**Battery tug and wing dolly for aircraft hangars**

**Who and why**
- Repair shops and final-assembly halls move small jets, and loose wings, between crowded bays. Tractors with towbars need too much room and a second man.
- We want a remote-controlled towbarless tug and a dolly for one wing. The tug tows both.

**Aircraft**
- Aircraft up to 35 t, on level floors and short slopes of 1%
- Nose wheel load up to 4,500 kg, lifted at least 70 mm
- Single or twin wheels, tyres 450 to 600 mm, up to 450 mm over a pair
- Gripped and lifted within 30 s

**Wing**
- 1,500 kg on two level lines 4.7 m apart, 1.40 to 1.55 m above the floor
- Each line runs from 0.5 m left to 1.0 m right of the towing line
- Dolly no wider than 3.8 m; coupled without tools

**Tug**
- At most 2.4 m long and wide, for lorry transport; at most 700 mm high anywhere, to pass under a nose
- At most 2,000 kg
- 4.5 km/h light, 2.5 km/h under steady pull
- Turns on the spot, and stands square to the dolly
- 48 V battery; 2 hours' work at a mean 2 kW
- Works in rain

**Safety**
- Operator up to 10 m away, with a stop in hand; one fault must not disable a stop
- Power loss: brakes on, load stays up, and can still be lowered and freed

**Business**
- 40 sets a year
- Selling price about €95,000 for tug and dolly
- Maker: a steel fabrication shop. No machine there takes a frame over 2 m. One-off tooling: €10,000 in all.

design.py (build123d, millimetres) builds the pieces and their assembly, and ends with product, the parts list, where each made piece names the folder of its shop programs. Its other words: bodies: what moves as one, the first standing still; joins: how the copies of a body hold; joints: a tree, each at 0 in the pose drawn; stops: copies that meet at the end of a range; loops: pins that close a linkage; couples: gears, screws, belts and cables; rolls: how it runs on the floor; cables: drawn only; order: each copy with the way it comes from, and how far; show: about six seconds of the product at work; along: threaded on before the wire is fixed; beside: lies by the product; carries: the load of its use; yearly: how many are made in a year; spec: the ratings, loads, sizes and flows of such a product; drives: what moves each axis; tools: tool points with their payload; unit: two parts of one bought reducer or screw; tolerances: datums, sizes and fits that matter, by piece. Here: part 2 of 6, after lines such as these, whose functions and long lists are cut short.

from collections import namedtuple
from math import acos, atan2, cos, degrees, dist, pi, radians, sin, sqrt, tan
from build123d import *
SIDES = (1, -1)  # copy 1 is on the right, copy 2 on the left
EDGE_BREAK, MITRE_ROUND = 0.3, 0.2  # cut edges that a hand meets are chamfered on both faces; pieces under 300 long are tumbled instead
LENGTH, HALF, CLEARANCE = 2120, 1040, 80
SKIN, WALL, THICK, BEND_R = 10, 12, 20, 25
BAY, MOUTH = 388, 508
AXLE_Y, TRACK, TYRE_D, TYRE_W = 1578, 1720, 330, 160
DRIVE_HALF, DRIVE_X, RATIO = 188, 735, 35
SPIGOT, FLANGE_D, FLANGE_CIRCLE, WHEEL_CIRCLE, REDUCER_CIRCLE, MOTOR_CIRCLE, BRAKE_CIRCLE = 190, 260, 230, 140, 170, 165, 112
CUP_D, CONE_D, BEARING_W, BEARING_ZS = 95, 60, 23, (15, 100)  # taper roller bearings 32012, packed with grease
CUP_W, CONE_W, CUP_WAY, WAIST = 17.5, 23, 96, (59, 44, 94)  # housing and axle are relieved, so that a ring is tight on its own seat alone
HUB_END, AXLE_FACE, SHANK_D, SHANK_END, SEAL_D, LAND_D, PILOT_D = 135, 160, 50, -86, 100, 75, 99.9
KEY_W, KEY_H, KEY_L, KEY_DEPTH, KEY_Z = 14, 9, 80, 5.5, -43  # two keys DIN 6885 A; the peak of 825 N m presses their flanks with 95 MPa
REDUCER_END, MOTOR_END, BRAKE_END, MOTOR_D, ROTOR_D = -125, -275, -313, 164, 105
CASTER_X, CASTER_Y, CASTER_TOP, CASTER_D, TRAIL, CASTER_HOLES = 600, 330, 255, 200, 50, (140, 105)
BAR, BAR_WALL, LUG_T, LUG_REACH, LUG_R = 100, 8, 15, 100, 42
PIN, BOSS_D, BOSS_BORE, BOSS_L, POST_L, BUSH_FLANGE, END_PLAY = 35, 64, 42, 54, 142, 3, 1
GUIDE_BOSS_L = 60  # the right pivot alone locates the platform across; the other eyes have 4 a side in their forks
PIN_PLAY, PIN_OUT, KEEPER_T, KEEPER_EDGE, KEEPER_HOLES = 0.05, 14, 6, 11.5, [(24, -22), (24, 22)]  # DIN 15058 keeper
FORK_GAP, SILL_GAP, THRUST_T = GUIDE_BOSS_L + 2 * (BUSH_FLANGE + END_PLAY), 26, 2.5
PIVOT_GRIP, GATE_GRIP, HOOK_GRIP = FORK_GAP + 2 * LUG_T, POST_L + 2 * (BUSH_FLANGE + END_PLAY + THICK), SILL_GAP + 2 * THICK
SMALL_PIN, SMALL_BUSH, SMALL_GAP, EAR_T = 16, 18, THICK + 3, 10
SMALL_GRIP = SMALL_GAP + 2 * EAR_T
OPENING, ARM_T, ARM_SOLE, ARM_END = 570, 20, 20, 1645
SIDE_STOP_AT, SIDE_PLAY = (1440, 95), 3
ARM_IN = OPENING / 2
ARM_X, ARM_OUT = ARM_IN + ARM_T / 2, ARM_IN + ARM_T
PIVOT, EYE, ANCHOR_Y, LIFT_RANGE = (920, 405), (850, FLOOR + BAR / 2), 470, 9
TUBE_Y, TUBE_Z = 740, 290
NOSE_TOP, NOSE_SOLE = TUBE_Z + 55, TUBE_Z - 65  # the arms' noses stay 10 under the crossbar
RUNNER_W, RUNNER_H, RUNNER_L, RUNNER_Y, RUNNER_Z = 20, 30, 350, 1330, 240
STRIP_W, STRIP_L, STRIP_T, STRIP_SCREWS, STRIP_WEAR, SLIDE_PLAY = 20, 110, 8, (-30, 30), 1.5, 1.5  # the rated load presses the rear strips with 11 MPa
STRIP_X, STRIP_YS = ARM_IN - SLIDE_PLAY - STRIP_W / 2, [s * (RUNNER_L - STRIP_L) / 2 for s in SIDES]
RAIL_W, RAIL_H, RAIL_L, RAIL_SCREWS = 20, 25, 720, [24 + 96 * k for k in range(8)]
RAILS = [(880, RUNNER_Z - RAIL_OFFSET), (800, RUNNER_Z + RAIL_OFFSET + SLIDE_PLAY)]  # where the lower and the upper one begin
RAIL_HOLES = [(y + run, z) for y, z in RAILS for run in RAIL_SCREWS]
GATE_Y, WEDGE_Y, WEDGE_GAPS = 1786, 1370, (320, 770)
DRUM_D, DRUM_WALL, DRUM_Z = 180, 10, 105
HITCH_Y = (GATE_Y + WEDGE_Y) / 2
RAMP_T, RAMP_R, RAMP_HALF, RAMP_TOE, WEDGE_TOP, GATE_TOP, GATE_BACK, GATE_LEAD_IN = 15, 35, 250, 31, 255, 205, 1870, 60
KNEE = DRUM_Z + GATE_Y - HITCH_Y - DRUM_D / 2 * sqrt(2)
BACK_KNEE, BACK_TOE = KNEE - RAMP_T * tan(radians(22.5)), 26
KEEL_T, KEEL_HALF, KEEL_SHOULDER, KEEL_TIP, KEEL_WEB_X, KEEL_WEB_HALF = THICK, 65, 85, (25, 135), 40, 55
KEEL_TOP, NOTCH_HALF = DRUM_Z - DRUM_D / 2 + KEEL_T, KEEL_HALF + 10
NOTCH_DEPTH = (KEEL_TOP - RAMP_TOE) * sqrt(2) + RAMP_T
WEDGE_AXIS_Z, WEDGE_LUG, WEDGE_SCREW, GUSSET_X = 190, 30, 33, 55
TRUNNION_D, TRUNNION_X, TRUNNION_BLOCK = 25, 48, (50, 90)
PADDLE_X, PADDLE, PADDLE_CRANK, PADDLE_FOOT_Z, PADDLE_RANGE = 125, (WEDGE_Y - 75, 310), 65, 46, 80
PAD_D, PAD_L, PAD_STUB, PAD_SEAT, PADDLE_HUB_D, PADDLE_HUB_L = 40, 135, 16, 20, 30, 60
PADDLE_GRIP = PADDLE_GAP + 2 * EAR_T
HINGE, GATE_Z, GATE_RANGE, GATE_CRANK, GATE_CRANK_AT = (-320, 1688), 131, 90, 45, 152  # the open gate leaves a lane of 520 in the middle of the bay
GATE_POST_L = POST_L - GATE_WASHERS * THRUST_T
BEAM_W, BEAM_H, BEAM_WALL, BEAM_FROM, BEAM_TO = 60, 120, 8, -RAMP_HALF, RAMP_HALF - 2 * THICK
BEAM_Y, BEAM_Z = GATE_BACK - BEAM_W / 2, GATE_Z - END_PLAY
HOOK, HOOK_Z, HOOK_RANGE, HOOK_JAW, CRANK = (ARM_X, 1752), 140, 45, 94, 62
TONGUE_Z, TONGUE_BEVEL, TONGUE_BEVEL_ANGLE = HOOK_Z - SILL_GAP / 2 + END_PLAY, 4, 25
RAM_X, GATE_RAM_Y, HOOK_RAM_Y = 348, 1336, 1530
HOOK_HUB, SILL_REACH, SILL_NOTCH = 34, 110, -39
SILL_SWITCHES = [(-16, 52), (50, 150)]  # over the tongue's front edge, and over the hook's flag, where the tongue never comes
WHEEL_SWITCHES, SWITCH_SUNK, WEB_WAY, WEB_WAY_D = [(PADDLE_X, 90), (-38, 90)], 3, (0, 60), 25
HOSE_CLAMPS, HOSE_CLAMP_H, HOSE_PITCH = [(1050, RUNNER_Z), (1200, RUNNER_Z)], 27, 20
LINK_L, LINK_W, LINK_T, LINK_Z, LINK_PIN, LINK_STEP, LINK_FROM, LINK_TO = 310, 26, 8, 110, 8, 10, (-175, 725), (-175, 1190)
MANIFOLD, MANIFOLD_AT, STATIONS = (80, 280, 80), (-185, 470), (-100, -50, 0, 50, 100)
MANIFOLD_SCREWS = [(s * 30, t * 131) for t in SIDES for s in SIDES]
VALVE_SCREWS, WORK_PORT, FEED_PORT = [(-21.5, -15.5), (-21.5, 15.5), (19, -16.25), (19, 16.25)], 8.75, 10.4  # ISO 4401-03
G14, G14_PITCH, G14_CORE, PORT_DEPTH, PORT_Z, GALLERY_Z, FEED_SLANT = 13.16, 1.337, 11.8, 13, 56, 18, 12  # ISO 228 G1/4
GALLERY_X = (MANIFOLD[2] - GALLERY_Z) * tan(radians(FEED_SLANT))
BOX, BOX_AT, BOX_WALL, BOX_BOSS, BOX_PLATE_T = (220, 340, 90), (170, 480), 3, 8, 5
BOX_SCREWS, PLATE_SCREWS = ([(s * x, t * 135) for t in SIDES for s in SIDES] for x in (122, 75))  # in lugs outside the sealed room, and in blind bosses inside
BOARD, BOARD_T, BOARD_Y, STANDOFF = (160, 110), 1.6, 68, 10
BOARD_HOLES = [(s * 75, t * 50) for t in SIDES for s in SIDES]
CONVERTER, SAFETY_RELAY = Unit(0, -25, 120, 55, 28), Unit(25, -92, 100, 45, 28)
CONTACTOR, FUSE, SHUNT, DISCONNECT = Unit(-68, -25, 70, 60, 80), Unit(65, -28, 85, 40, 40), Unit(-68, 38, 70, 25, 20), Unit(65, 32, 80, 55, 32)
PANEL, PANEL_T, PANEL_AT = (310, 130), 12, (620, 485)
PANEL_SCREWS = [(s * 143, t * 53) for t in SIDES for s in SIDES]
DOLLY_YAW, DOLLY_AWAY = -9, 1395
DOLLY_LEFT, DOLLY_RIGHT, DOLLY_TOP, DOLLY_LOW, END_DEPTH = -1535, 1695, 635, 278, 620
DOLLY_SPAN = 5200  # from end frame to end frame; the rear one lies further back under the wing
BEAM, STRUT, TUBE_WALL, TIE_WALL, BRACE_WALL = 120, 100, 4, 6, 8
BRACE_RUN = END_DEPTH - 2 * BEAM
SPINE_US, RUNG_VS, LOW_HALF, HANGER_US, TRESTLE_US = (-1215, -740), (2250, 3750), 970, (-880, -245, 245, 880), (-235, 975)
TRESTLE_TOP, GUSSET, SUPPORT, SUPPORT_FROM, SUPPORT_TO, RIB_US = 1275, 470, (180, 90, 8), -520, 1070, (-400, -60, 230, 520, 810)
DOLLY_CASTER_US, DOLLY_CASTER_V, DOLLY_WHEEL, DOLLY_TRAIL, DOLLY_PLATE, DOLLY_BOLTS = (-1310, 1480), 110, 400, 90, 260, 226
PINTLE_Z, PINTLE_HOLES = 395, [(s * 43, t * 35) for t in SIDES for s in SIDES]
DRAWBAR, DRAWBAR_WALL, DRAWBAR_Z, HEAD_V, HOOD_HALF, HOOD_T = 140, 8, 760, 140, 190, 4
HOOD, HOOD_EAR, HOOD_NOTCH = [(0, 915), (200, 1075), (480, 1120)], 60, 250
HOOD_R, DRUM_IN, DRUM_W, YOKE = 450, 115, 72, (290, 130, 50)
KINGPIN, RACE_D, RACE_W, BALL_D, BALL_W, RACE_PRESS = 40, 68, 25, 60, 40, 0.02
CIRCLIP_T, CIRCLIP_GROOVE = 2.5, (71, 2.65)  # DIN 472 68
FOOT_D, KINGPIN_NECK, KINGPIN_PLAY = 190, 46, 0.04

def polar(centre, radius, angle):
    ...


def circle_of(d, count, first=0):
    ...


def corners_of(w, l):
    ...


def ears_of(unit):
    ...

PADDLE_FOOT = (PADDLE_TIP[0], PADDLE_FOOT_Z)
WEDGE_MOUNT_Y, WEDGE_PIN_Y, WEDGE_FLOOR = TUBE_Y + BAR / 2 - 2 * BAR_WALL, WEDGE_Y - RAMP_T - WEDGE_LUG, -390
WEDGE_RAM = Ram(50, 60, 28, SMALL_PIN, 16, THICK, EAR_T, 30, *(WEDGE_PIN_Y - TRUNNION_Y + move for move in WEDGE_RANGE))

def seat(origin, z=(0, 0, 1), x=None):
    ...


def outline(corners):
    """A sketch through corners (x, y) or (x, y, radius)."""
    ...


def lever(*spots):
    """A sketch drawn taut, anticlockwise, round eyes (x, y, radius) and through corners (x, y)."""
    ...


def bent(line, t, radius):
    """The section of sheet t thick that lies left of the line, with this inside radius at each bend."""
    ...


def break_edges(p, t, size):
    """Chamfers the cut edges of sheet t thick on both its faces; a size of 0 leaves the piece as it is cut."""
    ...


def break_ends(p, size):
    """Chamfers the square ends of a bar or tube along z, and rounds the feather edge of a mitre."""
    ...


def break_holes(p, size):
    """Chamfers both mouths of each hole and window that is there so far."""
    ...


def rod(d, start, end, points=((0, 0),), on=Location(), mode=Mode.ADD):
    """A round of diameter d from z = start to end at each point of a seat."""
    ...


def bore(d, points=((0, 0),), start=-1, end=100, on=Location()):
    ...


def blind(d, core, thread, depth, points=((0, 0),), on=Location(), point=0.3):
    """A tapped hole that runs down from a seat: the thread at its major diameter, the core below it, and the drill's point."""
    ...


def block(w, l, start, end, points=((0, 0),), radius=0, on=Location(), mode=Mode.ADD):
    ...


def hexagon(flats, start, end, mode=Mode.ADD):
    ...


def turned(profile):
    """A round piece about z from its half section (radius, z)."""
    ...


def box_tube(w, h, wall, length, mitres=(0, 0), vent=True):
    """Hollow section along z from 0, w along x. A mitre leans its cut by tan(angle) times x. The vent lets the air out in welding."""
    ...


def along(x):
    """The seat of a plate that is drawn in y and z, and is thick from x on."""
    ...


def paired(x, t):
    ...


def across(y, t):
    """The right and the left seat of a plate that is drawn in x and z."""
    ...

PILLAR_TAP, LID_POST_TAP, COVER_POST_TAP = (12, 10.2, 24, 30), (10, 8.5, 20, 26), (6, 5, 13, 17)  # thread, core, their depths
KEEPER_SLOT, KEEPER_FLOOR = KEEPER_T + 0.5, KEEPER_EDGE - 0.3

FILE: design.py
def grease_depth(grip):
    return min(PIN_OUT + grip / 2, 60)


def greaseway(grip):
    return 8, 6.8, 10, grease_depth(grip) + 4


def kept_pin(grip):
    """A hardened pin with a keeper slot at z = 0 and a greaseway."""
    r = (PIN - PIN_PLAY) / 2
    with BuildPart() as p:
        turned([(0, -grip), (r - 1.5, -grip), (r, 1.5 - grip), (r, PIN_OUT - 1.5), (r - 1.5, PIN_OUT), (0, PIN_OUT)])
        block(20, 40, 0, KEEPER_SLOT, [(KEEPER_FLOOR + 10, 0)], mode=Mode.SUBTRACT)
        blind(*greaseway(grip), on=Pos(0, 0, PIN_OUT))
        bore(4, [(0, PIN_OUT - grease_depth(grip))], 0, r + 1, along(0))
    return p.part


def make_pivot_pin():
    return kept_pin(PIVOT_GRIP)


def make_long_pin():
    return kept_pin(GATE_GRIP)


def make_hook_pin():
    return kept_pin(HOOK_GRIP)


def make_keeper():
    with BuildPart() as p:
        block(25, 70, 0, KEEPER_T, [(KEEPER_EDGE + 12.5, 0)], 3)
        bore(9, KEEPER_HOLES)
    return p.part


SHIM_T = 1.2  # a shim ring is left out where the plates are rolled thick
CLIP_OUT, CLIP_GROOVE, CLIP_D = SHIM_T + 0.7, 1.35, 12  # DIN 6799 12


def clipped_pin(grip):
    r, groove = (SMALL_PIN - PIN_PLAY) / 2, -grip - CLIP_OUT
    end = groove - 5
    with BuildPart() as p:
        turned([(0, end), (r - 1, end), (r, end + 1), (r, groove - CLIP_GROOVE), (CLIP_D / 2, groove - CLIP_GROOVE), (CLIP_D / 2, groove),
                (r, groove), (r, 0), (11, 0), (11, 3), (10, 4), (0, 4)])
    return p.part


def make_clevis_pin():
    return clipped_pin(SMALL_GRIP)


def make_paddle_pin():
    return clipped_pin(PADDLE_GRIP)


def sleeve(inside, outside, length, edge):
    r, hole = outside / 2, inside / 2
    with BuildPart() as p:
        turned([(hole + edge, 0), (r - edge, 0), (r, edge), (r, length - edge), (r - edge, length), (hole + edge, length), (hole, length - edge), (hole, edge)])
    return p.part


def boss(length):
    return sleeve(BOSS_BORE, BOSS_D, length, 1)


def make_pivot_boss():
    return boss(BOSS_L)


def make_guide_boss():
    return boss(GUIDE_BOSS_L)


def make_hinge_post():
    return boss(GATE_POST_L)


def make_head_boss():
    return boss(POST_L)


def bush(pin, seat_d, flange):
    r, inner, rim = seat_d / 2 + 0.025, pin / 2 + 0.04, flange / 2  # pressing in closes the bore by 0.04
    with BuildPart() as p:
        turned([(inner + 0.5, -24), (r - 0.8, -24), (r, -23), (r, 0), (rim, 0), (rim, BUSH_FLANGE - 1.5), (rim - 1.5, BUSH_FLANGE),
                (inner + 0.5, BUSH_FLANGE), (inner, BUSH_FLANGE - 0.5), (inner, -23.5)])
    return p.part


def make_bush():
    return bush(PIN, BOSS_BORE, 56)


def make_kingpin_bush():
    return bush(KINGPIN, KINGPIN_SEAT, KINGPIN_FLANGE)


# ================================================================ platform
def make_platform_arm(edge=EDGE_BREAK):
    nose, (rail_y, rail_z) = TUBE_Y - BAR / 2 - 10, RAILS[1]
    with BuildPart() as p:
        extrude(lever((1300, ARM_SOLE), (ARM_END, ARM_SOLE), (ARM_END, 225), (rail_y + RAIL_L + 8, rail_z + 20), (*PIVOT, 48), (PIVOT[0] - 70, NOSE_TOP),
                      (nose, NOSE_TOP), (nose, NOSE_SOLE), (TUBE_Y + 22, NOSE_SOLE), (EYE[0] - 50, EYE[1] + 55), (*EYE, 48)), ARM_T)
        bore(BOSS_D + 0.4, [PIVOT, EYE])
        bore(40, [(1130, 335)])
        bore(30, [(TUBE_Y, TUBE_Z)])  # drains the cross tube in plating
        break_edges(p, ARM_T, edge)
        bore(11, RAIL_HOLES)
        bore(6, HOSE_CLAMPS)
    return p.part


def make_post_saddle():
    """Two hold the gate's hinge post behind the left arm's end."""
    outer, inner, end = -ARM_OUT - HINGE[0], -ARM_IN - HINGE[0], ARM_END - HINGE[1]
    with BuildPart() as p:
        extrude(lever((0, 0, 44), (-44, -70), (outer - 14, -185), (outer, -185), (outer, end), (inner, end)), THICK)
        bore(BOSS_D + 0.4)
    return p.part


def make_cross_tube():
    with BuildPart() as p:
        box_tube(BAR, BAR, BAR_WALL, OPENING)
    return p.part


def make_cylinder_mount():
    """The wedge's cylinder goes into its arch from below."""
    top, arch = TUBE_Z - BAR / 2 - WEDGE_AXIS_Z, WEDGE_RAM.outside / 2 + 4
    with BuildPart() as p:
        extrude(outline([(-75, -52, 5), (-arch, -52), (-arch, arch, 30), (arch, arch, 30), (arch, -52), (75, -52, 5), (90, top), (-90, top)]), THICK)
        bore(10, corners_of(2 * TRUNNION_X, 2 * WEDGE_SCREW))
    return p.part


def make_trunnion_block():
    """The cylinder rocks in two of these, so that the rails alone guide the wedge."""
    with BuildPart() as p:
        block(*TRUNNION_BLOCK, 0, THICK)
        bore(TRUNNION_D + 0.1)
        bore(11, [(s * WEDGE_SCREW, THICK / 2) for s in SIDES], -TRUNNION_BLOCK[0], on=along(0))
    return p.part


def make_mount_gusset():
    back, top, front = WEDGE_MOUNT_Y - THICK, TUBE_Z - BAR / 2, TUBE_Y - BAR / 2 + 2 * BAR_WALL
    with BuildPart() as p:
        extrude(outline([(back - 12, WEDGE_AXIS_Z - 45), (back, WEDGE_AXIS_Z - 45), (back, top), (front, top), (front, top - 20)]), LUG_T)
    return p.part


def make_rail():
    with BuildPart() as p:
        block(RAIL_W, RAIL_H, 0, RAIL_L)
        bore(10, [(0, run) for run in RAIL_SCREWS], -RAIL_W, on=along(0))
    return p.part


def make_sill(edge=EDGE_BREAK):
    slot, side, (x, y) = ARM_T / 2 + 0.2, ARM_X - RAMP_HALF - WALL - 2, SILL_SWITCHES[1]
    with BuildPart() as p:
        extrude(outline([(-side, -145, 5), (-slot, -145), (-slot, SILL_NOTCH), (slot, SILL_NOTCH), (slot, -145), (side, -145, 5), (side, 60, 30),
                         (x + 22, y - 20, 30), (x + 22, y + 22, 15), (x - 20, y + 22, 20), (-side, SILL_REACH, 20)]), THICK)
        break_edges(p, THICK, edge)
        bore(PIN)
        bore(8, [(y, -x) for x, y in KEEPER_HOLES])
        bore(18, SILL_SWITCHES)
    return p.part


def make_sill_rib():
    """It lengthens the right arm and carries the lower sill."""
    under, notch, end = HOOK_Z - HOOK_GRIP / 2, HOOK[1] + SILL_NOTCH, HOOK[1] + SILL_REACH
    with BuildPart() as p:
        extrude(outline([(ARM_END, ARM_SOLE), (HOOK[1], ARM_SOLE, 40), (end, under - 25, 10), (end, under), (notch, under), (notch, under + HOOK_GRIP), (ARM_END, under + HOOK_GRIP)]), ARM_T)
    return p.part


def make_side_stop():
    """It leans on the bay wall when the load pushes the platform sideways."""
    reach = BAY - ARM_OUT - SIDE_PLAY
    with BuildPart() as p:
        extrude(outline([(0, -50), (reach, -30, 15), (reach, 30, 15), (0, 50)]), THICK)
    return p.part


def make_ram_ear():
    reach = RAM_X - ARM_OUT
    with BuildPart() as p:
        extrude(lever((0, 0, 18), (reach, -24), (reach, 24)), EAR_T)
        bore(SMALL_PIN)
    return p.part


def make_hook():
    """Its flag leaves the switch as soon as it has opened by 2 degrees."""
    jaw, tip, (x, y) = HOOK_JAW, polar((0, 0), CRANK, HOOK_RANGE / 2), SILL_SWITCHES[1]
    flag = [(x + 20, y + 6), (x - 2, y + 13)]
    with BuildPart() as p:
        extrude(lever((0, 0, HOOK_HUB), (*tip, 18), (72, jaw + 20), *flag, (38, jaw + 38), (-3, jaw + 38), (-3, jaw), (8, jaw), (30, jaw - 4), (30, 26)), THICK)
        for y, radius in ((jaw - 4, 9), (26, 14)):
            fillet(p.edges().filter_by(Axis.Z).sort_by_distance((30, y, THICK / 2))[0], radius)
        bore(PIN + 0.1)
        bore(SMALL_BUSH, [tip])
    return p.part


LINK_POST_L, LINK_POST_TAP = TUBE_Z - BAR / 2 - LINK_Z - LINK_STEP, COVER_POST_TAP


def make_link_post():
    with BuildPart() as p:
        turned([(0, 0), (9.5, 0), (10, 0.5), (10, LINK_POST_L - 0.5), (9.5, LINK_POST_L), (0, LINK_POST_L)])
        blind(*LINK_POST_TAP, on=Rot(180, 0, 0))
    return p.part


def make_hose_link(edge=EDGE_BREAK):
    with BuildPart() as p:
        extrude(lever((0, 0, LINK_W / 2), (LINK_L, 0, LINK_W / 2)), LINK_T)
        break_edges(p, LINK_T, edge)
        bore(LINK_PIN + 0.1)
        bore(6, [(LINK_L, 0)])
        bore(9, [(LINK_L * k / 4, 0) for k in (1, 2, 3)])  # for cable ties
    return p.part


def make_link_tab():
    web, root = -PADDLE_X - PADDLE_GRIP / 2 - LINK_TO[0], PADDLE[0] - LINK_TO[1]
    with BuildPart() as p:
        extrude(lever((0, 0, LINK_W / 2), (web, root - 30), (web, root + 45), (web - LINK_W, root + 45)), LINK_T)
        bore(LINK_PIN + 0.1)
    return p.part


# ================================================================ wedge and paddles: drawn in y and z from the ramp's upright face
def on_wedge(x, z, deep=0):
    """A seat on the wedge's slope at this height that looks into the cradle, so far under its face."""
    return seat((x, KNEE - z, z), (0, 1, 1), (1, 0, 0)) * Pos(0, 0, -deep)


def keel_notch(toe):
    block(2 * NOTCH_HALF, 2 * NOTCH_DEPTH, -RAMP_T - 1, 1, radius=8, on=toe, mode=Mode.SUBTRACT)


def make_wedge_ramp(edge=EDGE_BREAK):
    with BuildPart() as p:
        extrude(along(-RAMP_HALF) * bent([(KNEE - RAMP_TOE, RAMP_TOE), (0, KNEE), (0, WEDGE_TOP)], RAMP_T, RAMP_R), 2 * RAMP_HALF)
        keel_notch(on_wedge(0, RAMP_TOE))
        break_edges(p, RAMP_T, edge)
        for x, z in WHEEL_SWITCHES:
            bore(18, start=-RAMP_T - 1, end=1, on=on_wedge(x, z))
    return p.part


RAMP_BACK = [(BACK_KNEE - BACK_TOE - RAMP_T, BACK_TOE), (-RAMP_T, BACK_KNEE), (-RAMP_T, WEDGE_TOP)]


def make_wedge_cheek(edge=EDGE_BREAK):
    """It reaches back beside the tyre, so that the load bears between the strips."""
    front, rear, top = RUNNER_Y - WEDGE_Y - RUNNER_L / 2, RUNNER_Y - WEDGE_Y + RUNNER_L / 2, RUNNER_Z + RUNNER_H / 2
    with BuildPart() as p:
        extrude(outline([(rear + 15, BACK_TOE, 5), (rear + 15, top, 15), (front, top), (front, 200), (-110, 200, 30), (40, BACK_TOE, 10)]), WALL)
        break_edges(p, WALL, edge)
        with BuildSketch(), Locations(*[((front + rear) / 2 + y, RUNNER_Z - 3) for y in STRIP_YS]):
            SlotOverall(STRIP_L - 30, 16)  # the runner is plug-welded through these, so that no bead lies under the strips
        extrude(amount=WALL, mode=Mode.SUBTRACT)
    return p.part


def make_paddle_web(edge=EDGE_BREAK):
    pivot, foot = (PADDLE[0] - WEDGE_Y, PADDLE[1]), (PADDLE_FOOT[0] - WEDGE_Y, PADDLE_FOOT[1])
    with BuildPart() as p:
        extrude(lever(*RAMP_BACK, (*pivot, 24), (pivot[0] - 24, foot[1] + 20), (*foot, 18), (-60, BACK_TOE)), EAR_T)
        break_edges(p, EAR_T, edge)
        bore(SMALL_PIN, [pivot, foot])
        bore(WEB_WAY_D, [WEB_WAY])
    return p.part


def make_wedge_lug():
    eye = (WEDGE_PIN_Y - WEDGE_Y, WEDGE_AXIS_Z)
    with BuildPart() as p:
        extrude(lever((BACK_KNEE - KEEL_TOP - RAMP_T, KEEL_TOP), *RAMP_BACK[1:], (-RAMP_T - 20, WEDGE_TOP), (*eye, 22), (60, KEEL_TOP)), THICK)
        bore(SMALL_PIN, [eye])
    return p.part


def make_runner():
    with BuildPart() as p:
        block(RUNNER_W, RUNNER_L, -RUNNER_H / 2, RUNNER_H / 2)
        bore(5, [(STRIP_X - RAMP_HALF - WALL - RUNNER_W / 2, at + y) for at in STRIP_YS for y in STRIP_SCREWS], -RUNNER_H, RUNNER_H)
    return p.part


STRIP_SINK = 11.2 + 2 * STRIP_WEAR  # for ISO 10642 M5


def make_slide_strip():
    with BuildPart() as p:
        block(STRIP_W, STRIP_L, 0, STRIP_T)
        with Locations(*[(0, y, STRIP_T) for y in STRIP_SCREWS]):
            CounterSinkHole(2.75, STRIP_SINK / 2, counter_sink_angle=90)
    return p.part


PAD_AT = (HITCH_Y - PADDLE[0], DRUM_Z + (DRUM_D + PAD_D) / 2 - PADDLE[1])


def make_paddle_arm(edge=EDGE_BREAK):
    """The pad is welded into its saddle on both faces, and the hub into its eye."""
    (x, y), tip = PAD_AT, polar((0, 0), PADDLE_CRANK, 180 - PADDLE_RANGE / 2)
    top, horn = y + PAD_D / 2 + PAD_SEAT, PAD_D / 2 + 12
    with BuildPart() as p:
        extrude(lever((0, 0, PADDLE_HUB_D / 2), (x - horn, y), (x + horn, y), (x + horn, top), (*tip, 18)), THICK)
        rod(PADDLE_HUB_D + 26, 0, THICK)
        break_edges(p, THICK, edge)
        bore(SMALL_BUSH, [tip])
        bore(PADDLE_HUB_D + 0.4)
        bore(PAD_D + 0.4, [PAD_AT])
    return p.part


def make_paddle_hub():
    """Its two bushes stand far enough apart to take the overhang of the pad."""
    with BuildPart() as p:
        rod(PADDLE_HUB_D, 0, PADDLE_HUB_L)
        chamfer(p.edges().filter_by(GeomType.CIRCLE), 1)
        bore(SMALL_BUSH)
    return p.part


def make_paddle_pad():
    """It reaches outward over twin wheels; with the two paddles changed over, it reaches inward over a single one."""
    with BuildPart() as p:
        rod(PAD_D, -PAD_STUB, PAD_L - PAD_STUB)
    return p.part


# ================================================================ gate: drawn in y and z
def on_gate(z, deep=0):
    """The point of the gate's slope at this height, so far under its face."""
    return (GATE_Y - KNEE + z + deep * sqrt(2), z)


def make_gate_ramp(edge=EDGE_BREAK):
    toe = seat((RAMP_HALF, *on_gate(RAMP_TOE)), (0, -1, 1), (1, 0, 0))
    with BuildPart() as p:
        extrude(along(-RAMP_HALF) * bent([(GATE_BACK, GATE_TOP), on_gate(GATE_TOP), on_gate(RAMP_TOE)], RAMP_T, RAMP_R), 2 * RAMP_HALF)
        extrude(toe * outline([(0, 0), (0, GATE_LEAD_IN), (-GATE_LEAD_IN, 0)]), -RAMP_T, mode=Mode.SUBTRACT)  # leads the wheel past the open gate
        keel_notch(toe * Pos(-RAMP_HALF, 0, 0))
        break_edges(p, RAMP_T, edge)
    return p.part


def make_gate_beam():
    with BuildPart() as p:
        box_tube(BEAM_W, BEAM_H, BEAM_WALL, BEAM_TO - BEAM_FROM)
    return p.part


GATE_SOLE, GATE_UNDER, CHEEK_FROM, CHEEK_TO = BEAM_Z - BEAM_H / 2, GATE_TOP - RAMP_T, -20, 60
UNDER_BEND = GATE_UNDER - 2 * BEAM_WALL


def make_gate_cap():
    with BuildPart() as p:
        extrude(outline([on_gate(GATE_SOLE, RAMP_T), (on_gate(GATE_SOLE, RAMP_T)[0] + 10, GATE_SOLE - 10), (GATE_BACK, GATE_SOLE - 10, 10), (GATE_BACK, GATE_UNDER),
                         (BEAM_Y - 14, GATE_UNDER), on_gate(GATE_UNDER - 11, RAMP_T)]), THICK)
    return p.part


def make_gate_cheek():
    """It closes the beam's left end, and reaches forward to the hinge leaves."""
    front, half = HINGE[1] + CHEEK_FROM, GATE_GRIP / 2 - THICK
    with BuildPart() as p:
        extrude(outline([(front, BEAM_Z - half), (GATE_BACK, BEAM_Z - half, 10), (GATE_BACK, BEAM_Z + half), (front, BEAM_Z + half)]), THICK)
    return p.part


LEAF_REACH = BEAM_FROM - HINGE[0]
LEAF = [(0, 0, 34), (40, -38), (LEAF_REACH, CHEEK_FROM), (LEAF_REACH, CHEEK_TO), (LEAF_REACH - THICK, CHEEK_TO)]


def make_lower_leaf():
    with BuildPart() as p:
        extrude(lever(*LEAF), THICK)
        bore(PIN)
    return p.part


def make_upper_leaf():
    tip = polar((0, 0), GATE_CRANK, GATE_CRANK_AT)
    with BuildPart() as p:
        extrude(lever(*LEAF, (*tip, 18)), THICK)
        bore(PIN)
        bore(8, KEEPER_HOLES)
        bore(SMALL_BUSH, [tip])
    return p.part


def make_gate_rib():
    front = GATE_BACK - BEAM_W
    with BuildPart() as p:
        extrude(outline([on_gate(KEEL_TOP, RAMP_T), (front - 80, KEEL_TOP), (BEAM_Y + 10, GATE_SOLE - 12), (BEAM_Y + 10, GATE_SOLE), (front, GATE_SOLE),
                         (front, UNDER_BEND), on_gate(UNDER_BEND, RAMP_T)]), SKIN)
    return p.part


TONGUE_ROOT, TONGUE_TIP, TONGUE_FRONT = BEAM_TO + THICK - HOOK[0], 25, HOOK_HUB + 1.5


def tongue_blank():
    back = HOOK_JAW - 1
    with BuildPart() as p:
        extrude(outline([(TONGUE_ROOT, TONGUE_FRONT), (TONGUE_TIP, TONGUE_FRONT, 10), (TONGUE_TIP, back - 4), (7, back), (-20, back, 20), (TONGUE_ROOT, GATE_BACK - HOOK[1])]), THICK)
    return p.part


def make_gate_tongue():
    """Its bevels lead it between the sills until it meets the hook's hub; the jaw then passes behind it with 2.5 to spare."""
    run = TONGUE_BEVEL / tan(radians(TONGUE_BEVEL_ANGLE))
    with BuildPart() as p:
        add(tongue_blank())
        for face, land in ((0, TONGUE_BEVEL), (THICK, THICK - TONGUE_BEVEL)):
            extrude(along(0) * outline([(TONGUE_FRONT, face), (TONGUE_FRONT + run, face), (TONGUE_FRONT, land)]), 100, both=True, mode=Mode.SUBTRACT)
    return p.part


def make_tongue_web():
    with BuildPart() as p:
        extrude(outline([(0, 0), (26, 0), (26, 12), (10, 40), (0, 40)]), THICK)
    return p.part


def make_gate_block():
    with BuildPart() as p:
        block(40, 30, 0, THICK, radius=4)
    return p.part


GRAB_D, GRAB_RISE, GRAB_REACH, GRAB_R = 12, 50, 88, 20


def make_gate_handle():
    with BuildPart() as p:
        with BuildLine() as path:
            FilletPolyline((0, 0, 0), (0, 0, GRAB_RISE), (GRAB_REACH, 0, GRAB_RISE), radius=GRAB_R)
        with BuildSketch():
            Circle(GRAB_D / 2)
        sweep(path=path.line)
    return p.part


# ================================================================ props: they stand under the arms' ends for work beneath the platform
PROP_W, PROP_H, PROP_SLOPE, PROP_Y = 80, 120, 8, 1640


def make_prop():
    """Its top slopes like the arm's sole that rests on it."""
    half, rise = PROP_W / 2, PROP_W / 2 * tan(radians(PROP_SLOPE))
    with BuildPart() as p:
        extrude(along(-half) * outline([(-half, 0), (half, 0), (half, PROP_H + rise), (-half, PROP_H - rise)]), PROP_W)
    return p.part


def make_prop_handle():
    """Its end is level with the tug's tail when the prop is in place."""
    r, length = GRAB_D / 2, LENGTH - PROP_Y - PROP_W / 2
    with BuildPart() as p:
        turned([(0, 0), (r, 0), (r, length - 1), (r - 1, length), (0, length)])
    return p.part


# ================================================================ manifold and electrics
SIDE_PORTS = [seat((s * MANIFOLD[0] / 2, y, PORT_Z), (s, 0, 0), (0, 0, 1)) for y in STATIONS for s in SIDES]
END_PORTS = [seat((s * GALLERY_X, t * MANIFOLD[1] / 2, GALLERY_Z), (0, t, 0), (0, 0, 1)) for t in SIDES for s in SIDES]
FEEDS = [seat((0, y - s * FEED_PORT, MANIFOLD[2]), (-s * sin(radians(FEED_SLANT)), 0, cos(radians(FEED_SLANT)))) for y in STATIONS for s in SIDES]  # P and T
FEED_DEPTH, SIDE_DEPTH, PASSAGE, VALVE_TAP, FLAT_POINT = 63, 32, 6, (5, 4.2, 10, 14), 0.18  # a 140 degree drill's point, in diameters
VALVE_HOLES, WORK_PORTS = [(x, at + y) for at in STATIONS for x, y in VALVE_SCREWS], [(s * WORK_PORT, y) for y in STATIONS for s in SIDES]


def make_manifold():
    w, l, h = MANIFOLD
    with BuildPart() as p:
        block(w, l, 0, h)
        bore(9, MANIFOLD_SCREWS)
        blind(*VALVE_TAP, VALVE_HOLES, Pos(0, 0, h))
        bore(PASSAGE, WORK_PORTS, PORT_Z, h + 1)
        for port in SIDE_PORTS:
            blind(G14, G14_CORE, PORT_DEPTH, SIDE_DEPTH, on=port, point=FLAT_POINT)
        for port in END_PORTS:
            bore(G14, start=-PORT_DEPTH, end=1, on=port)
        for port in END_PORTS[:2]:
            bore(G14_CORE, start=-l - 1, end=1, on=port)  # the pressure gallery and the return gallery
        for feed in FEEDS:
            bore(PASSAGE, start=-FEED_DEPTH, end=2, on=feed)
    return p.part


def make_box_plate():
    with BuildPart() as p:
        block(BOX[0] - 40, BOX[1] - 40, 0, BOX_PLATE_T, radius=6)
        bore(5, PLATE_SCREWS)
        bore(3, [(x, BOARD_Y + y) for x, y in BOARD_HOLES])
        bore(4, [ear for unit in (CONVERTER, SAFETY_RELAY) for ear in ears_of(unit)])
    return p.part


def make_controller_board():
    with BuildPart() as p:
        block(*BOARD, 0, BOARD_T)
        bore(3.2, BOARD_HOLES)
    return p.part


def make_power_panel():
    with BuildPart() as p:
        block(*PANEL, 0, PANEL_T, radius=6)
        bore(6.6, PANEL_SCREWS)
        bore(4, [ear for unit in (CONTACTOR, FUSE, SHUNT, DISCONNECT) for ear in ears_of(unit)])
    return p.part


# ================================================================ drawbar
KINGPIN_RISE, KINGPIN_TAP, YOKE_TAP = 48, (12, 10.2, 26, 32), (8, 6.8, 10)
POST_FOOT_Z = DRUM_Z + KINGPIN_RISE


def make_drum():
    with BuildPart() as p:
        rod(DRUM_D, 0, DRUM_W)
        bore(DRUM_D - 2 * DRUM_WALL, end=DRUM_W + 1)
    return p.part


def make_drum_disc():
    with BuildPart() as p:
        rod(DRUM_D - 2 * DRUM_WALL - 0.3, 0, LUG_T)
    return p.part


def make_yoke():
    """Two circlips hold the bearing, so that it can be changed; the greaseway meets the groove of its outer ring."""
    r, half, (groove, width), (nipple, core, deep) = (RACE_D - RACE_PRESS) / 2, YOKE[2] / 2, CIRCLIP_GROOVE, YOKE_TAP
    front = seat((0, -YOKE[1] / 2, 0), (0, -1, 0))
    with BuildPart() as p:
        block(*YOKE[:2], -half, half)
        with Locations((0, 0, half)):
            CounterSinkHole(r, r + 1, counter_sink_angle=90)
        for s in SIDES:
            bore(groove, start=s * RACE_W / 2, end=s * (RACE_W / 2 + width))
        bore(core, start=-YOKE[1] / 2, end=1, on=front)
        bore(nipple, start=-deep, end=1, on=front)
    return p.part


def make_keel():
    """Its tips lead it into the notches, and it keeps the drums upright on the floor; the kingpin's screw is reached through its hole."""
    right = [(KEEL_TIP[0], -KEEL_TIP[1], 15), (KEEL_HALF, -KEEL_SHOULDER, 15), (KEEL_HALF, KEEL_SHOULDER, 15), (*KEEL_TIP, 15)]
    with BuildPart() as p:
        extrude(outline(right + [(-x, y, radius) for x, y, radius in right[::-1]]), KEEL_T)
        bore(RACE_D + 2)
    return p.part


def make_keel_web():
    top = DRUM_Z - YOKE[2] / 2
    with BuildPart() as p:
        extrude(outline([(-KEEL_WEB_HALF, KEEL_TOP), (KEEL_WEB_HALF, KEEL_TOP), (KEEL_WEB_HALF, top), (-KEEL_WEB_HALF, top)]), LUG_T)
    return p.part


def make_kingpin():
    """Plate and screw clamp the bearing's inner ring on its shoulder, so that nothing turns on the pin. The peak pull bends it with 50 MPa."""
    r, neck, end, top = (KINGPIN - KINGPIN_PLAY) / 2, KINGPIN_NECK / 2, END_PLAY - BALL_W / 2, KINGPIN_RISE + THICK + 10
    with BuildPart() as p:
        turned([(0, end), (r - 1, end), (r, end + 1), (r, BALL_W / 2), (neck, BALL_W / 2), (neck, top - 1), (neck - 1, top), (0, top)])
        blind(*KINGPIN_TAP, on=seat((0, 0, end), (0, 0, -1)))
    return p.part


def make_kingpin_plate():
    with BuildPart() as p:
        rod(KINGPIN_NECK, 0, WALL)
        bore(13.5)
    return p.part


def make_post_foot():
    with BuildPart() as p:
        rod(FOOT_D, 0, THICK)
        bore(KINGPIN_NECK + 0.3)
    return p.part


EAR_REACH = 70


def make_drawbar_post(edge=EDGE_BREAK):
    with BuildPart() as p:
        box_tube(DRAWBAR, DRAWBAR, DRAWBAR_WALL, DRAWBAR_Z - POST_FOOT_Z - THICK, (0, -45), vent=False)
        break_ends(p, edge)
    return p.part

def make_drawbar(edge=EDGE_BREAK):
    with BuildPart() as p:
        box_tube(DRAWBAR, DRAWBAR, DRAWBAR_WALL, DOLLY_AWAY + HEAD_V - EAR_REACH, (-45, 0), vent=False)
        break_ends(p, edge)
    return p.part


def make_drawbar_ear():
    """It continues a side wall of the drawbar, and is butt-welded to it over its whole height."""
    with BuildPart() as p:
        extrude(lever((0, 0, 50), (EAR_REACH, -DRAWBAR / 2), (EAR_REACH, DRAWBAR / 2)), LUG_T)
        bore(BOSS_D + 0.4)
    return p.part


def make_hood(edge=EDGE_BREAK):
    slope = degrees(atan2(HOOD[1][1] - HOOD[0][1], HOOD[1][0] - HOOD[0][0]))
    front = polar(HOOD[0], -HOOD_EAR, slope)
    with BuildPart() as p:
        extrude(along(-HOOD_HALF) * bent([front, *HOOD[1:]], HOOD_T, HOOD_R), 2 * HOOD_HALF)
        block(HOOD_NOTCH, 2 * HOOD_EAR, -1, HOOD_T + 1, radius=8, on=Location((0, *front), (slope, 0, 0)), mode=Mode.SUBTRACT)
        break_edges(p, HOOD_T, edge)
    return p.part


def head_outline():
    return outline([(0, DOLLY_TOP), (END_DEPTH - 40, DOLLY_TOP), HOOD[2], (*HOOD[1], HOOD_R), HOOD[0]])


def make_head_cheek(edge=EDGE_BREAK):
    with BuildPart() as p:
        extrude(head_outline(), THICK)
        break_edges(p, THICK, edge)
        bore(PIN, [(HEAD_V, DRAWBAR_Z)])
        bore(8, [(HEAD_V + x, DRAWBAR_Z + y) for x, y in KEEPER_HOLES])
    return p.part


def make_head_side(edge=EDGE_BREAK):
    with BuildPart() as p:
        extrude(head_outline(), SKIN)
        bore(130, [(HEAD_V, DRAWBAR_Z)])
        break_edges(p, SKIN, edge)
    return p.part


# ================================================================ wing dolly
BEAM_MID, BEAM_SOLE, CAP_T = DOLLY_TOP - BEAM / 2, DOLLY_TOP - BEAM, 4
HANGER_L = BEAM_SOLE - DOLLY_LOW - BEAM / 2
FOOT_FROM = SPINE_US[0] - BEAM / 2


def dolly_tube(size, length, mitres=(0, 0), wall=TUBE_WALL, edge=0):
    with BuildPart() as p:
        box_tube(size, size, wall, length, mitres)
        break_ends(p, edge)
    return p.part


def make_dolly_beam():
    return dolly_tube(BEAM, DOLLY_RIGHT - DOLLY_LEFT - 2 * CAP_T)


def make_dolly_tie(edge=EDGE_BREAK):
    return dolly_tube(BEAM, BRACE_RUN, wall=TIE_WALL, edge=edge)


def make_corner_brace():
    return dolly_tube(STRUT, BRACE_RUN * sqrt(2), (45, 45), BRACE_WALL)


def make_knee_brace():
    return dolly_tube(STRUT, (BEAM_SOLE - DOLLY_LOW - 12) * sqrt(2), (45, -45))


def make_low_beam(edge=EDGE_BREAK):
    return dolly_tube(BEAM, 2 * LOW_HALF, edge=edge)


def make_foot_beam(edge=EDGE_BREAK):
    return dolly_tube(BEAM, LOW_HALF - FOOT_FROM, edge=edge)


def make_hanger():
    return dolly_tube(STRUT, HANGER_L)


def make_spine_rail(edge=EDGE_BREAK):
    return dolly_tube(BEAM, DOLLY_SPAN - END_DEPTH, edge=edge)


def make_rung():
    return dolly_tube(STRUT, SPINE_US[1] - SPINE_US[0] - BEAM)


def make_trestle_post():
    return dolly_tube(STRUT, TRESTLE_TOP - DOLLY_TOP)


def make_beam_cap():
    with BuildPart() as p:
        block(BEAM, BEAM, 0, CAP_T, radius=2 * TUBE_WALL)
    return p.part


def make_gusset(edge=EDGE_BREAK):
    with BuildPart() as p:
        extrude(outline([(0, 0), (GUSSET, 0), (GUSSET, 15), (15, GUSSET), (0, GUSSET)]), SKIN)
        bore(128, [(147, 150)])
        break_edges(p, SKIN, edge)
    return p.part


TRESTLE_BOLTS = [(s * 75, 0) for s in SIDES]


def make_trestle_cap():
    with BuildPart() as p:
        block(190, BEAM, 0, WALL, radius=8)
        bore(12, TRESTLE_BOLTS)
    return p.part


def make_support_beam(edge=EDGE_BREAK):
    h, w, wall = SUPPORT
    with BuildPart() as p:
        extrude(outline([(-h / 2, 0), (h / 2, 0), (h / 2, w), (h / 2 - wall, w), (h / 2 - wall, wall), (wall - h / 2, wall), (wall - h / 2, w), (-h / 2, w)]), SUPPORT_TO - SUPPORT_FROM)
        break_ends(p, edge)
        bore(14, [(w / 2, u + x - SUPPORT_FROM) for u in TRESTLE_US for x, _ in TRESTLE_BOLTS], -1, wall + 1, along(-h / 2))
        bore(22, [(w / 2, u + x - SUPPORT_FROM) for u in TRESTLE_US for x, _ in TRESTLE_BOLTS], -1, wall + 1, along(h / 2 - wall))
        break_holes(p, edge)
    return p.part


def make_support_rib():
    h, w, wall = SUPPORT
    with BuildPart() as p:
        extrude(outline([(wall - h / 2 + 0.3, wall), (h / 2 - wall - 0.3, wall), (h / 2 - wall - 0.3, w), (wall - h / 2 + 0.3, w)]), SKIN)
    return p.part


def make_caster_plate(edge=EDGE_BREAK):
    with BuildPart() as p:
        block(DOLLY_PLATE, DOLLY_PLATE, 0, THICK, radius=10)
        break_edges(p, THICK, edge)
        bore(12, corners_of(DOLLY_BOLTS, DOLLY_BOLTS))
    return p.part


def make_pintle_plate(edge=EDGE_BREAK):
    with BuildPart() as p:
        block(190, 350, 0, THICK, radius=12)
        break_edges(p, THICK, edge)
        bore(12, PINTLE_HOLES)
    return p.part


# ================================================================ bought: fasteners
CAP_HEADS = {3: (5.5, 2.5), 4: (7, 3), 5: (8.5, 4), 6: (10, 5), 8: (13, 6), 10: (16, 8), 12: (18, 10), 16: (24, 14)}  # ISO 4762: head, key
BUTTON_HEADS = {5: (9.5, 2.75, 3), 6: (10.5, 3.3, 4)}  # ISO 7380: head, height, key


def make_cap_screw(d, length):
    head, key = CAP_HEADS[d]
    with BuildPart() as p:
        rod(d, -length, 0)
        rod(head, 0, d)
        hexagon(key, 0.45 * d, d, Mode.SUBTRACT)
    return p.part


def make_button_screw(d, length):
    head, height, key = BUTTON_HEADS[d]
    with BuildPart() as p:
        turned([(0, -length), (d / 2, -length), (d / 2, 0), (head / 2, 0), (head / 2, 0.15 * height), (0.45 * head, 0.45 * height), (0.21 * head + 0.3, height), (0, height)])
        hexagon(key, 0.4 * height, height, Mode.SUBTRACT)
    return p.part


def make_strip_screw():
    with BuildPart() as p:
        turned([(0, -16), (2.5, -16), (2.5, -3.1), (5.6, 0), (0, 0)])
        hexagon(3, -2.2, 0, Mode.SUBTRACT)
    return p.part


def make_wheel_bolt():
    with BuildPart() as p:
        rod(14, -35, 0)
        hexagon(21, 0, 8.8)
    return p.part


def make_clip():
    with BuildPart() as p:
        rod(23, 0, 1.3)
        bore(12)
        block(12, 10.2, -1, 2, [(6, 0)], mode=Mode.SUBTRACT)
    return p.part


def make_grease_nipple():
    with BuildPart() as p:
        turned([(0, -6), (4, -6), (4, 0), (2.2, 0), (2.2, 6), (3.2, 7.5), (2.2, 10), (0, 10)])
        hexagon(9, 0, 3)
    return p.part


def ring(inner, outer, start, end):
    with BuildPart() as p:
        rod(outer, start, end)
        bore(inner, start=start - 1, end=end + 1)
    return p.part


WASHER_T = 1.6


def make_washer():
    return ring(6.4, 12, 0, WASHER_T)


def make_thrust_washer():
    return ring(PIN + 0.1, 45, 0, THRUST_T)


def make_shim_ring():
    return ring(SMALL_PIN + 0.1, 22, 0, SHIM_T)


def make_link_washer():
    return ring(8.4, 16, 0, WASHER_T)


def make_shoulder_screw():
    with BuildPart() as p:
        turned([(0, -LINK_STEP - 9.5), (3, -LINK_STEP - 9.5), (3, -LINK_STEP), (LINK_PIN / 2, -LINK_STEP), (LINK_PIN / 2, 0), (6.5, 0), (6.5, 5.5), (0, 5.5)])
        hexagon(4, 2, 5.5, Mode.SUBTRACT)
    return p.part


def make_small_bush():
    return ring(SMALL_PIN, SMALL_BUSH, 0, THICK)


def make_standoff():
    with BuildPart() as p:
        hexagon(5.5, 0, STANDOFF)
        rod(3, -4, 0)
        bore(3, start=STANDOFF - 7)
    return p.part


# ================================================================ bought: drives
def make_bearing_cup():
    with BuildPart() as p:
        turned([(44.5, BEARING_W - CUP_W), (CUP_D / 2, BEARING_W - CUP_W), (CUP_D / 2, BEARING_W), (40.5, BEARING_W)])
    return p.part


def make_bearing_cone():
    with BuildPart() as p:
        turned([(CONE_D / 2, 0), (38.5, 0), (38.5, 3), (43.5, 4), (44.45, 5.5), (40.9, 21), (35, 20), (35, CONE_W), (CONE_D / 2, CONE_W)])  # with rollers and cage
    return p.part


def make_shaft_seal():
    return ring(LAND_D, SEAL_D, BEARING_ZS[1] + BEARING_W + 2, HUB_END)


def make_locknut():
    with BuildPart() as p:
        rod(75, BEARING_ZS[0] - 11, BEARING_ZS[0])
        bore(55)
        block(7, 7, 0, 20, circle_of(76, 4), mode=Mode.SUBTRACT)
    return p.part


def make_axle_key():
    with BuildPart() as p:
        with BuildSketch(Plane((SHANK_D / 2 - KEY_DEPTH, 0, KEY_Z), x_dir=(0, 0, 1), z_dir=(1, 0, 0))):
            SlotOverall(KEY_L, KEY_W)
        extrude(amount=KEY_H)
    return p.part


CARRIER_END, SQUARE, MOTOR_STUD, PHASE_ZS = -94, 140, 93, [MOTOR_END + z for z in (40, 65, 90)]


def make_reducer_housing():
    with BuildPart() as p:
        rod(CUP_WAY - 0.04, -THICK, 4 - THICK)
        rod(188, -THICK - 12, -THICK)
        rod(142, REDUCER_END, -THICK)
        block(SQUARE, SQUARE, REDUCER_END, REDUCER_END + 14, radius=12)
        bore(80.1, start=-40)
        bore(120, start=CARRIER_END - 16, end=-40)
        bore(36.1, start=REDUCER_END - 1)
        bore(80, start=REDUCER_END - 1, end=REDUCER_END + 4)
        bore(11, circle_of(REDUCER_CIRCLE, 8, 22.5), -THICK - 13)
        bore(8, circle_of(MOTOR_CIRCLE, 4, 45), REDUCER_END - 1, REDUCER_END + 15)
    return p.part


def make_reducer_carrier():
    with BuildPart() as p:
        rod(80, -41, -2)
        rod(116, CARRIER_END, -40.5)
        bore(SHANK_D, start=SHANK_END - 2)
        block(2 * (KEY_H - KEY_DEPTH + 0.3) + 10, KEY_W, SHANK_END - 2, 0, [(s * (SHANK_D / 2 - 5), 0) for s in SIDES], mode=Mode.SUBTRACT)
    return p.part


def make_reducer_sun():
    with BuildPart() as p:
        rod(36, REDUCER_END + 5, CARRIER_END - 0.5)
        rod(60, CARRIER_END - 15.5, CARRIER_END - 0.5)
        bore(19, start=REDUCER_END, end=CARRIER_END - 4)
    return p.part


def make_motor_stator():
    with BuildPart() as p:
        rod(79.95, REDUCER_END, REDUCER_END + 3)
        block(SQUARE, SQUARE, REDUCER_END - 10, REDUCER_END, radius=12)
        rod(MOTOR_D, MOTOR_END, REDUCER_END - 10)
        bore(18, circle_of(MOTOR_CIRCLE, 4, 45), MOTOR_END - 1, REDUCER_END - 10)
        block(60, 24, MOTOR_END + 25, MOTOR_END + 105, [(0, 73)], 5)
        rod(14, 0, MOTOR_STUD, [(z, 0) for z in PHASE_ZS], seat((0, 0, 0), (0, 1, 0), (0, 0, 1)))
        bore(ROTOR_D + 1, start=MOTOR_END + 18, end=REDUCER_END - 18)
        bore(20.05, start=MOTOR_END - 1)
        bore(9, circle_of(MOTOR_CIRCLE, 4, 45), REDUCER_END - 11)
        bore(6, circle_of(BRAKE_CIRCLE, 3, 30), MOTOR_END - 1, MOTOR_END + 14)
    return p.part


def make_motor_rotor():
    with BuildPart() as p:
        rod(ROTOR_D, MOTOR_END + 18.5, REDUCER_END - 18.5)
        rod(20, MOTOR_END - 30, REDUCER_END + 5)
        rod(19, REDUCER_END, CARRIER_END - 5)
        rod(8, BRAKE_END - 12, MOTOR_END)
    return p.part


def make_brake_body():
    with BuildPart() as p:
        rod(130, BRAKE_END, MOTOR_END)
        bore(98, start=MOTOR_END - 11, end=MOTOR_END - 2)
        bore(34, start=BRAKE_END - 1)
        bore(6.6, circle_of(BRAKE_CIRCLE, 3, 30), BRAKE_END - 1)
        bore(4, circle_of(56, 2), BRAKE_END - 1, BRAKE_END + 10)
    return p.part


def make_brake_disc():
    with BuildPart() as p:
        rod(96, MOTOR_END - 10.8, MOTOR_END - 2.2)
        rod(32, MOTOR_END - 22, MOTOR_END - 2.2)
        bore(20, start=BRAKE_END)
    return p.part


def make_encoder():
    with BuildPart() as p:
        block(68, 20, BRAKE_END - 3, BRAKE_END, radius=6)
        rod(44, BRAKE_END - 16, BRAKE_END)
        bore(8.4, start=BRAKE_END - 13)
        bore(4.5, circle_of(56, 2), BRAKE_END - 4)
    return p.part


WHEEL_MID, BAND_D = TRACK / 2 - DRIVE_X, 254


def make_wheel_rim():
    inner, outer, band = WHEEL_MID - TYRE_W / 2, WHEEL_MID + TYRE_W / 2, BAND_D / 2
    with BuildPart() as p:
        turned([(50, AXLE_FACE), (band - 14, AXLE_FACE, 8), (band - 14, inner), (band, inner), (band, outer), (band - 14, outer), (band - 20, AXLE_FACE + 16), (50, AXLE_FACE + 16)])
        bore(15, circle_of(WHEEL_CIRCLE, 5), AXLE_FACE - 1, outer)
    return p.part


def make_tyre():
    inner, outer = WHEEL_MID - TYRE_W / 2, WHEEL_MID + TYRE_W / 2
    with BuildPart() as p:
        turned([(BAND_D / 2, inner), (TYRE_D / 2, inner + 6, 10), (TYRE_D / 2, outer - 6, 10), (BAND_D / 2, outer)])
    return p.part


def swivel_top(w, l, top, race):
    block(w, l, top - 12, top, radius=10)
    rod(race, top - 27, top)
    rod(30, top - 44, top)
    rod(44, top - 49, top - 43.5)


def swivel_crown(top, race):
    rod(race, top - 43, top - 27)
    bore(30.1, start=top - 44, end=top)
    bore(46, start=top - 52, end=top - 43)


def make_caster_top():
    with BuildPart() as p:
        swivel_top(175, 140, CASTER_TOP, 130)
        bore(14, corners_of(*CASTER_HOLES), CASTER_TOP - 13, CASTER_TOP + 1)
    return p.part


def make_caster_fork():
    axle = (TRAIL, CASTER_D / 2)
    with BuildPart() as p:
        extrude(along(-12) * lever((*axle, 30), (62, CASTER_TOP - 40), (-60, CASTER_TOP - 40)), 24)
        rod(25, -66, 66, [axle], along(0))
        for s in SIDES:
            rod(40, s * 62.5, s * 67, [axle], along(0))
        swivel_crown(CASTER_TOP, 130)
    return p.part


def make_caster_wheel():
    with BuildPart() as p:
        turned([(12.55, 0), (CASTER_D / 2, 0, 5), (CASTER_D / 2, 49.5, 5), (12.55, 49.5)])
    return p.part


DOLLY_CASTER_TOP = BEAM_SOLE - THICK


def make_dolly_caster_top():
    with BuildPart() as p:
        swivel_top(DOLLY_PLATE, DOLLY_PLATE, DOLLY_CASTER_TOP, 200)
        bore(14, corners_of(DOLLY_BOLTS, DOLLY_BOLTS), DOLLY_CASTER_TOP - 13, DOLLY_CASTER_TOP + 1)
    return p.part


def make_dolly_caster_fork():
    axle, crown = (DOLLY_TRAIL, DOLLY_WHEEL / 2), DOLLY_CASTER_TOP - 35
    with BuildPart() as p:
        for side in paired(70, 12):
            extrude(side * lever((*axle, 40), (70, crown), (-125, crown), (-125, 185), (-95, 185), (-60, 290)), 12)
        rod(32, -110, 110, [axle], along(0))
        rod(24, -108, 108, [(-122, 197)], along(0))  # the brake's pedal
        block(164, 165, 0, 8, [(0, crown - 82.5)], 6, across(-133, 8)[0])
        bore(24, [(x, crown - 70) for x in (-52, 0, 52)] + [(x, crown - 122) for x in (-26, 26)], -1, 9, across(-133, 8)[0])
        block(164, 130, crown - 8, crown, [(0, -62)])
        swivel_crown(DOLLY_CASTER_TOP, 200)
    return p.part


def make_fixed_caster():
    axle, under = (0, DOLLY_WHEEL / 2), DOLLY_CASTER_TOP - 12
    with BuildPart() as p:
        block(DOLLY_PLATE, DOLLY_PLATE, under, DOLLY_CASTER_TOP, radius=10)
        for side in paired(70, 12):
            extrude(side * lever((*axle, 40), (120, under), (-120, under)), 12)
        rod(32, -110, 110, [axle], along(0))
        bore(14, corners_of(DOLLY_BOLTS, DOLLY_BOLTS), under - 1, DOLLY_CASTER_TOP + 1)
    return p.part


def make_dolly_wheel():
    with BuildPart() as p:
        turned([(16.05, -69.5), (40, -69.5), (45, -12), (155, -12), (160, -58), (172, -58), (172, 58), (160, 58), (155, 12), (45, 12), (40, 69.5), (16.05, 69.5)])
    return p.part


def make_dolly_tread():
    with BuildPart() as p:
        turned([(172, -58), (DOLLY_WHEEL / 2, -56, 10), (DOLLY_WHEEL / 2, 56, 10), (172, 58)])
    return p.part


def make_hitch_race():
    with BuildPart() as p:
        rod(RACE_D, -RACE_W / 2, RACE_W / 2)
        Sphere(BALL_D / 2 + 0.05, mode=Mode.SUBTRACT)
    return p.part


def make_hitch_ball():
    with BuildPart() as p:
        Sphere(BALL_D / 2)
        rod(RACE_D, -BALL_W / 2, BALL_W / 2, mode=Mode.INTERSECT)
        bore(KINGPIN, start=-BALL_W)
    return p.part


def make_circlip():
    eyes = [polar((0, 0), 31.2, s * 20) for s in SIDES]
    with BuildPart() as p:
        rod(CIRCLIP_GROOVE[0], 0, CIRCLIP_T)
        bore(62, [(1.5, 0)])
        block(40, 21, -1, CIRCLIP_T + 1, [(30, 0)], mode=Mode.SUBTRACT)
        rod(7, 0, CIRCLIP_T, eyes)
        bore(3, eyes)
    return p.part


def make_pintle_hook():
    with BuildPart() as p:
        block(136, 140, 0, 14, radius=16)
        extrude(along(-22) * outline([(-105, 14), (-130, 75, 25), (-95, 150, 35), (95, 150, 35), (130, 50, 20), (105, 14)]), 44)
        bore(62, [(0, 82)], -23, 23, along(0))
        bore(14, PINTLE_HOLES)
    return p.part


# ================================================================ bought: hydraulics
def ram_floor(ram):
    """From the foot's pin to the piston's rearmost place."""
    return ram.eye + 14 + 0.3 * ram.bore


def ram_ports(ram):
    return [ram_floor(ram) + 4, ram_floor(ram) + 0.6 * ram.bore + ram.long - ram.short]


def ram_barrel(ram, port_way):
    """A barrel along x from its foot's pin, which runs along z."""
    floor, gland = ram_floor(ram), ram_ports(ram)[1]
    with BuildPart() as p:
        extrude(Pos(0, 0, -ram.width / 2) * lever((0, 0, ram.eye), (ram.eye + 15, -0.6 * ram.eye), (ram.eye + 15, 0.6 * ram.eye)), ram.width)
        rod(ram.outside, ram.eye + 14, gland + 0.5 * ram.bore, on=along(0))
        for x in ram_ports(ram):
            rod(18, 0, ram.outside / 2 + 12, on=seat((x, 0, 0), port_way))
        bore(ram.bore, start=floor, end=gland, on=along(0))
        bore(ram.rod + 0.1, start=floor, end=ram.short, on=along(0))
        bore(ram.pin, start=-ram.width)
    return p.part
